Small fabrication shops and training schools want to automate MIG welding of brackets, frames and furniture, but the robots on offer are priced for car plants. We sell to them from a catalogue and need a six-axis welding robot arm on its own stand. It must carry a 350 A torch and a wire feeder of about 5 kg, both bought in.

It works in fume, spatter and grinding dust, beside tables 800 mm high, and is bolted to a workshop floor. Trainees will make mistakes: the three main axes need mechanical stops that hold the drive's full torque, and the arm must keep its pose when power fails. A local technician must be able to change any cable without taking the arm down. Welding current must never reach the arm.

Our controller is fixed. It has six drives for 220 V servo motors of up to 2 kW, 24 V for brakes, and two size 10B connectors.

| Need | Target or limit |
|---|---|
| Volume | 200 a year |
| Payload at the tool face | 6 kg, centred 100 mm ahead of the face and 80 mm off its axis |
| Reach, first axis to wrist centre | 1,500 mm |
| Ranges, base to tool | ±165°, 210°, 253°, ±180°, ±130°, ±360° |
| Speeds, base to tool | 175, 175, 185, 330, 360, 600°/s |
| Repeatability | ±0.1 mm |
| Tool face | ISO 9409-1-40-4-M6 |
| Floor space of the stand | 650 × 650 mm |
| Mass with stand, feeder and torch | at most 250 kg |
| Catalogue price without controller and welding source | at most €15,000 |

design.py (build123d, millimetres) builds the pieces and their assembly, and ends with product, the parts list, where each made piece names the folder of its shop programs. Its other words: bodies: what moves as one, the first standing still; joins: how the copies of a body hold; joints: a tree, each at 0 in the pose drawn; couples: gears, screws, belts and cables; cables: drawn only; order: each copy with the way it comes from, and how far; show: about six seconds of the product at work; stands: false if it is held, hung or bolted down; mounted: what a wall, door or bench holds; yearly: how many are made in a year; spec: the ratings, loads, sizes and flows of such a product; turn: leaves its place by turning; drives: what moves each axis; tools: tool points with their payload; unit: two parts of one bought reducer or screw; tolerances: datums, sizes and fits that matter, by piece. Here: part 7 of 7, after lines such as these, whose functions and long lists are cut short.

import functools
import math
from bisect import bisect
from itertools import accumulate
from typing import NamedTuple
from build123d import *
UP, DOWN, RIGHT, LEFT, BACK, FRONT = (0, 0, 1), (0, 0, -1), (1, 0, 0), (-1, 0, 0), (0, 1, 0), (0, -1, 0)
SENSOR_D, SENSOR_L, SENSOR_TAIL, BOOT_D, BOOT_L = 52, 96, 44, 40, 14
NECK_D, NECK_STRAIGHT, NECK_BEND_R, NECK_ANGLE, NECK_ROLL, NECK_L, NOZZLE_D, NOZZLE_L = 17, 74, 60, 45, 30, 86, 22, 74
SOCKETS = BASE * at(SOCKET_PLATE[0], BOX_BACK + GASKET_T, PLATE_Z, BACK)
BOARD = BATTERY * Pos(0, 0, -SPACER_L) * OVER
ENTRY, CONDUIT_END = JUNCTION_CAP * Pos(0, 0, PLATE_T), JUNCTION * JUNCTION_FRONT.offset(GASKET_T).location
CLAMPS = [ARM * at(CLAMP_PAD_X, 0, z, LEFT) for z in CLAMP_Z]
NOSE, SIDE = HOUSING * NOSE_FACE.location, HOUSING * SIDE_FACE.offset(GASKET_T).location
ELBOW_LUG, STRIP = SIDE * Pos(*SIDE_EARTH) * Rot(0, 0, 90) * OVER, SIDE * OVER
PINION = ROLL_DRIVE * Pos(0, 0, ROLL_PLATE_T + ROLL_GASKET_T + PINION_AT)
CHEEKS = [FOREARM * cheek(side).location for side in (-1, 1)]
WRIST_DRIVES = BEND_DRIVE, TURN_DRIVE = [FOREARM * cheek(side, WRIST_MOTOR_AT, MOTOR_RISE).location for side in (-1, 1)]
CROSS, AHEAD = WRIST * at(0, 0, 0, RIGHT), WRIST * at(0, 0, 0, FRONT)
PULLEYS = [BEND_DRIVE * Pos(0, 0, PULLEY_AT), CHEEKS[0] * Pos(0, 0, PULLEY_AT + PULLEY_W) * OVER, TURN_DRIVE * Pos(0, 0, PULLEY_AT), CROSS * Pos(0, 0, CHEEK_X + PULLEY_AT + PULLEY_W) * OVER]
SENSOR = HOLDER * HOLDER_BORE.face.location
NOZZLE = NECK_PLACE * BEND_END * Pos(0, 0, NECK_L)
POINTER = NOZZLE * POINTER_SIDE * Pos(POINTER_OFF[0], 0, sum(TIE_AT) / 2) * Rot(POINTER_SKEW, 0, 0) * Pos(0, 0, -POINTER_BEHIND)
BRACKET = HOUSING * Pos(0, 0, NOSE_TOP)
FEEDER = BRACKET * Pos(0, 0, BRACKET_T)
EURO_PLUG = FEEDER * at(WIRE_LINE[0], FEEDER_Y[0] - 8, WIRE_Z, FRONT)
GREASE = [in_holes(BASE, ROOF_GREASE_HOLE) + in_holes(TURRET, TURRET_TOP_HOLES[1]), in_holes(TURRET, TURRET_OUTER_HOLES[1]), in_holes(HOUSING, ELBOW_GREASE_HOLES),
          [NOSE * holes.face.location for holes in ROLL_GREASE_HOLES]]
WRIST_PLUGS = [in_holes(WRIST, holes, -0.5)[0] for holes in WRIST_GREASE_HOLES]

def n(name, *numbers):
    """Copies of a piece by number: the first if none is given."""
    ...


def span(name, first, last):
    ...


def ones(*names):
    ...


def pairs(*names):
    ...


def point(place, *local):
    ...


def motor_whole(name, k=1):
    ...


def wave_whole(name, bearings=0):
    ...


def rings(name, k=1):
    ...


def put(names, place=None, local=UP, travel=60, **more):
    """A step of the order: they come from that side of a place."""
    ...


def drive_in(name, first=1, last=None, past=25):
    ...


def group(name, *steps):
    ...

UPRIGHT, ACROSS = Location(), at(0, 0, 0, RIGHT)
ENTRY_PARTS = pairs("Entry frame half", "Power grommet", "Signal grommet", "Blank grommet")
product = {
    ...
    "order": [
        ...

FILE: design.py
        group("roll motor", put(motor_whole("Roll")), put(ones("Roll pinion"), NOSE), put(ones("Pinion set screw"), PINION, BACK, 30), put(ones("Roll motor O-ring"), NOSE), put(ones("Roll motor plate"), NOSE),
              drive_in("Roll plate screw", 5, 8, 140), put(ones("Tube lip seal"), NOSE), put(ones("Roll gasket"), NOSE)),
        group("roll tube", put(ones("Roll tube")), put(ones("Lead grommet"), NOSE)),
        group("forearm", put(ones("Forearm")), put(ones("Collar O-ring", "Tube O-ring"), NOSE, DOWN), put(["@roll tube"], NOSE, DOWN), drive_in("Tube screw", past=90),
              put(wave_whole("Roll"), NOSE, DOWN, 110), drive_in("Collar screw"),
              group("roll case", put(ones("Roll case")), put(ones("Roll lip seal"), NOSE), put(n("Grease nipple", 4), GREASE[3][0]), put(n("Grease plug", 4), GREASE[3][1])),
              put(["@roll case"], NOSE, DOWN, 110), drive_in("Roll unit screw"),
              put(ones("Roll wheel"), NOSE, DOWN), drive_in("Roll wheel screw"), put(["@roll motor"], NOSE, DOWN), drive_in("Roll plate screw", 1, 4)),
        put(["@forearm"], NOSE, UP, 180), drive_in("Roll case screw"),
        group("wrist body", put(ones("Wrist body")), *[put(n("Drain plug", k + 5), place, UP, 20) for k, place in enumerate(WRIST_PLUGS)],
              put(ones("Bend O-ring"), CROSS, DOWN), put(ones("Trunnion O-ring"), CROSS)),
        put(["@wrist body"], AHEAD, UP, 130), put(wave_whole("Bend", 2), CHEEKS[0]), drive_in("Cheek screw", 1, 8), drive_in("Bend output screw"),
        group("turn unit", put(wave_whole("Turn", 1)), put(ones("Turn O-ring"), AHEAD, DOWN, 80), put(ones("Bearing sleeve"), AHEAD, DOWN), put(rings("Input bearing"), AHEAD, DOWN),
              put(n("Drain plug", 7), AHEAD, UP, 30), put(ones("Gear shim"), AHEAD, DOWN), put(n("Mitre gear", 2), AHEAD, DOWN), put(n("Gear set screw", 2), AHEAD, RIGHT, 20)),
        put(["@turn unit"], AHEAD, UP, 90), drive_in("Turn unit screw"),
        # the outer 688 is pressed on the bare shaft; the inner one follows in the trunnion, with the anvil on the pulley's end
        group("cross shaft", put(ones("Cross shaft")), put(rings("Cross bearing", 2), CROSS, DOWN)),
        group("trunnion", put(ones("Trunnion")), put(ones("Cross lip seal"), CROSS, DOWN), put(["@cross shaft"], CROSS), put(rings("Cross bearing", 1), CROSS, DOWN),
              put(n("Mitre gear", 1), CROSS, DOWN), put(n("Gear set screw", 1), CROSS, RIGHT, 30)),
        put(["@trunnion"], CROSS), drive_in("Trunnion screw"),
        group("bearing cap", put(ones("Bearing cap")), put(ones("Support lip seal"), CROSS, DOWN)),
        put(["@bearing cap"], CROSS), drive_in("Cheek screw", 9, 16), put(rings("Support bearing"), CROSS), put(ones("Snap ring"), CROSS),
        *[step for k, axis in ((1, "bend"), (2, "turn")) for step in (
            group(f"{axis} motor", put(motor_whole("Wrist", k)), put(n("Wrist motor plate", k), WRIST_DRIVES[k - 1]), put(n("Spring washer", 2 * k - 1, 2 * k), WRIST_DRIVES[k - 1], DOWN, 100),
                  drive_in("Wrist motor screw", 2 * k - 1, 2 * k, 90), put(n("Pulley", 2 * k - 1), WRIST_DRIVES[k - 1]), put(n("Pulley set screw", 2 * k - 1), PULLEYS[2 * k - 2], RIGHT, 30)),
            put([f"@{axis} motor"], WRIST_DRIVES[k - 1], UP, 110), put(n("Pulley", 2 * k), CHEEKS[k - 1]), put(n("Pulley set screw", 2 * k), PULLEYS[2 * k - 1], RIGHT, 15),
            # the endless belt is slipped on with the motor slid in; the motor is then drawn back and its screws are tightened
            drive_in("Tension screw", 3 * k - 2, 3 * k), put(n("Toothed belt", k), in_place="wound"),
            put(n("Cover gasket", k), CHEEKS[k - 1]), put(n("Belt cover", k), CHEEKS[k - 1]), drive_in("Cover screw", 6 * k - 5, 6 * k))],
        group("tool flange", put(ones("Tool flange")), put(ones("Flange dowel"), AHEAD, DOWN)), put(["@tool flange"], AHEAD), drive_in("Flange screw"),
        group("side plate", put(ones("Side plate")), drive_in("Elbow earth screw"), put(n("Earth lug", 3), ELBOW_LUG), put(n("Earth nut", 2), ELBOW_LUG),
              put(span("Panel socket", 1, 3) + n("Conduit gland", 2), SIDE), put(ones("Socket strip"), STRIP), drive_in("Strip screw"), put(span("Strip plug", 1, 6), STRIP)),
        group("conduit plate", put(ones("Conduit plate")), put(ones("Conduit gland"), CONDUIT_END)),
        # the arm's harness goes on whole: side plate, the conduit into its clamps, conduit plate; then the junction box is plugged and shut
        put(ones("Side gasket"), SIDE), put(["@side plate"], SIDE), drive_in("Side plate screw"), put(span("Panel plug", 1, 3), SIDE),
        put(pairs("Conduit clamp cap"), CLAMPS[0]), drive_in("Clamp cap screw"),
        put(ones("Conduit gasket"), CONDUIT_END), put(["@conduit plate"], CONDUIT_END), drive_in("Conduit plate screw"),
        put(ones("Junction power plug", "Junction signal plug") + span("Junction lead plug", 1, 4), UPRIGHT, UP, 90),
        put(ones("Junction gasket"), UPRIGHT), put(ones("Junction lid"), UPRIGHT), put(span("Serrated washer", 4, 7), UPRIGHT), drive_in("Junction lid screw"),
        *[put([part], UPRIGHT) for part in ENTRY_PARTS], drive_in("Entry frame screw"),
        group("connector plate", put(ones("Connector plate")), put(n("Bulkhead socket", 1, 2), SOCKETS), drive_in("Socket screw")),
        group("battery", put(ones("Battery lid")), put(span("Board spacer", 1, 4), BOARD), put(ones("Battery board"), BOARD), drive_in("Board screw")),
        put(ones("Connector gasket", "Battery gasket"), SOCKETS), put(["@connector plate"], SOCKETS), put(["@battery"], SOCKETS), drive_in("Box screw"),
        put(ones("Feeder bracket"), BRACKET), drive_in("Bracket screw"),
        group("feeder", put(ones("Feeder housing", "Feeder lid", "Feeder drive") + span("Feed roll", 1, 4)), drive_in("Feeder drive screw"), put(n("Feeder screw cap", 1, 2), FEEDER, DOWN), drive_in("Feeder lid screw")),
        put(["@feeder"], FEEDER), put(span("Feeder washer", 1, 4), FEEDER, UP, 220), drive_in("Feeder screw", past=215), put(ones("Torch cable plug"), EURO_PLUG),
        put(ones("Tool dowel"), AHEAD), put(ones("Insulating disc"), AHEAD), put(ones("Torch mount"), AHEAD), put(span("Insulating bush", 1, 4), AHEAD), put(span("Tool washer", 1, 4), AHEAD), drive_in("Tool screw"),
        put(ones("Holder dowel"), AHEAD), put(ones("Holder diamond dowel"), AHEAD), put(ones("Torch holder"), AHEAD), drive_in("Holder screw"),
        put(ones("Collision sensor", "Collision sensor sleeve", "Torch body", "Collision sensor boot"), SENSOR, UP, 70), drive_in("Holder clamp screw"), put(ones("Torch nut", "Torch neck", "Gas diffuser", "Contact tip", "Gas nozzle"), SENSOR),
        put(ones("Pointer"), POINTER, RIGHT), put(n("Pointer tie", 1, 2), in_place="tied"),
    ],
    "show": [
        {"move": {"waist": -35, "shoulder": 38, "elbow": 4, "roll": 0, "bend": 25, "turn": 150}, "seconds": 1.5},
        {"move": {"waist": -18, "shoulder": 30, "elbow": 16, "roll": 18, "bend": 20, "turn": 135}, "seconds": 0.8, "steady": True},
        {"move": {"waist": 0, "shoulder": 27, "elbow": 20, "roll": 0, "bend": 19, "turn": 150}, "seconds": 0.8, "steady": True},
        {"move": {"waist": 18, "shoulder": 30, "elbow": 16, "roll": -18, "bend": 20, "turn": 165}, "seconds": 0.8, "steady": True},
        {"move": {"waist": 35, "shoulder": 38, "elbow": 4, "roll": 0, "bend": 25, "turn": 150}, "seconds": 0.8, "steady": True},
        {"move": {"waist": 60, "shoulder": -20, "elbow": -10, "roll": -100, "bend": -60, "turn": -220}, "seconds": 1.4},
        {"move": {"waist": 0, "shoulder": 0, "elbow": 0, "roll": 0, "bend": 0, "turn": 0}, "seconds": 1.2},
    ],
    # Three M12 anchors hold each foot. It works inside a fence with an interlock, which is left out.
    "stands": False,
    "mounted": span("Pedestal foot", 1, 4),
    "spec": {"grams": 209000, "mates": [["Tool flange-1", "PCD 40"]],
             "flows": [{"of": "shielding gas", "bar": 0.1, "in": point(SENSOR, 0, 0, 3 - SENSOR_TAIL), "out": point(NOZZLE, 6, 0, NOZZLE_L - 4), "bore": 2.5}]},
}
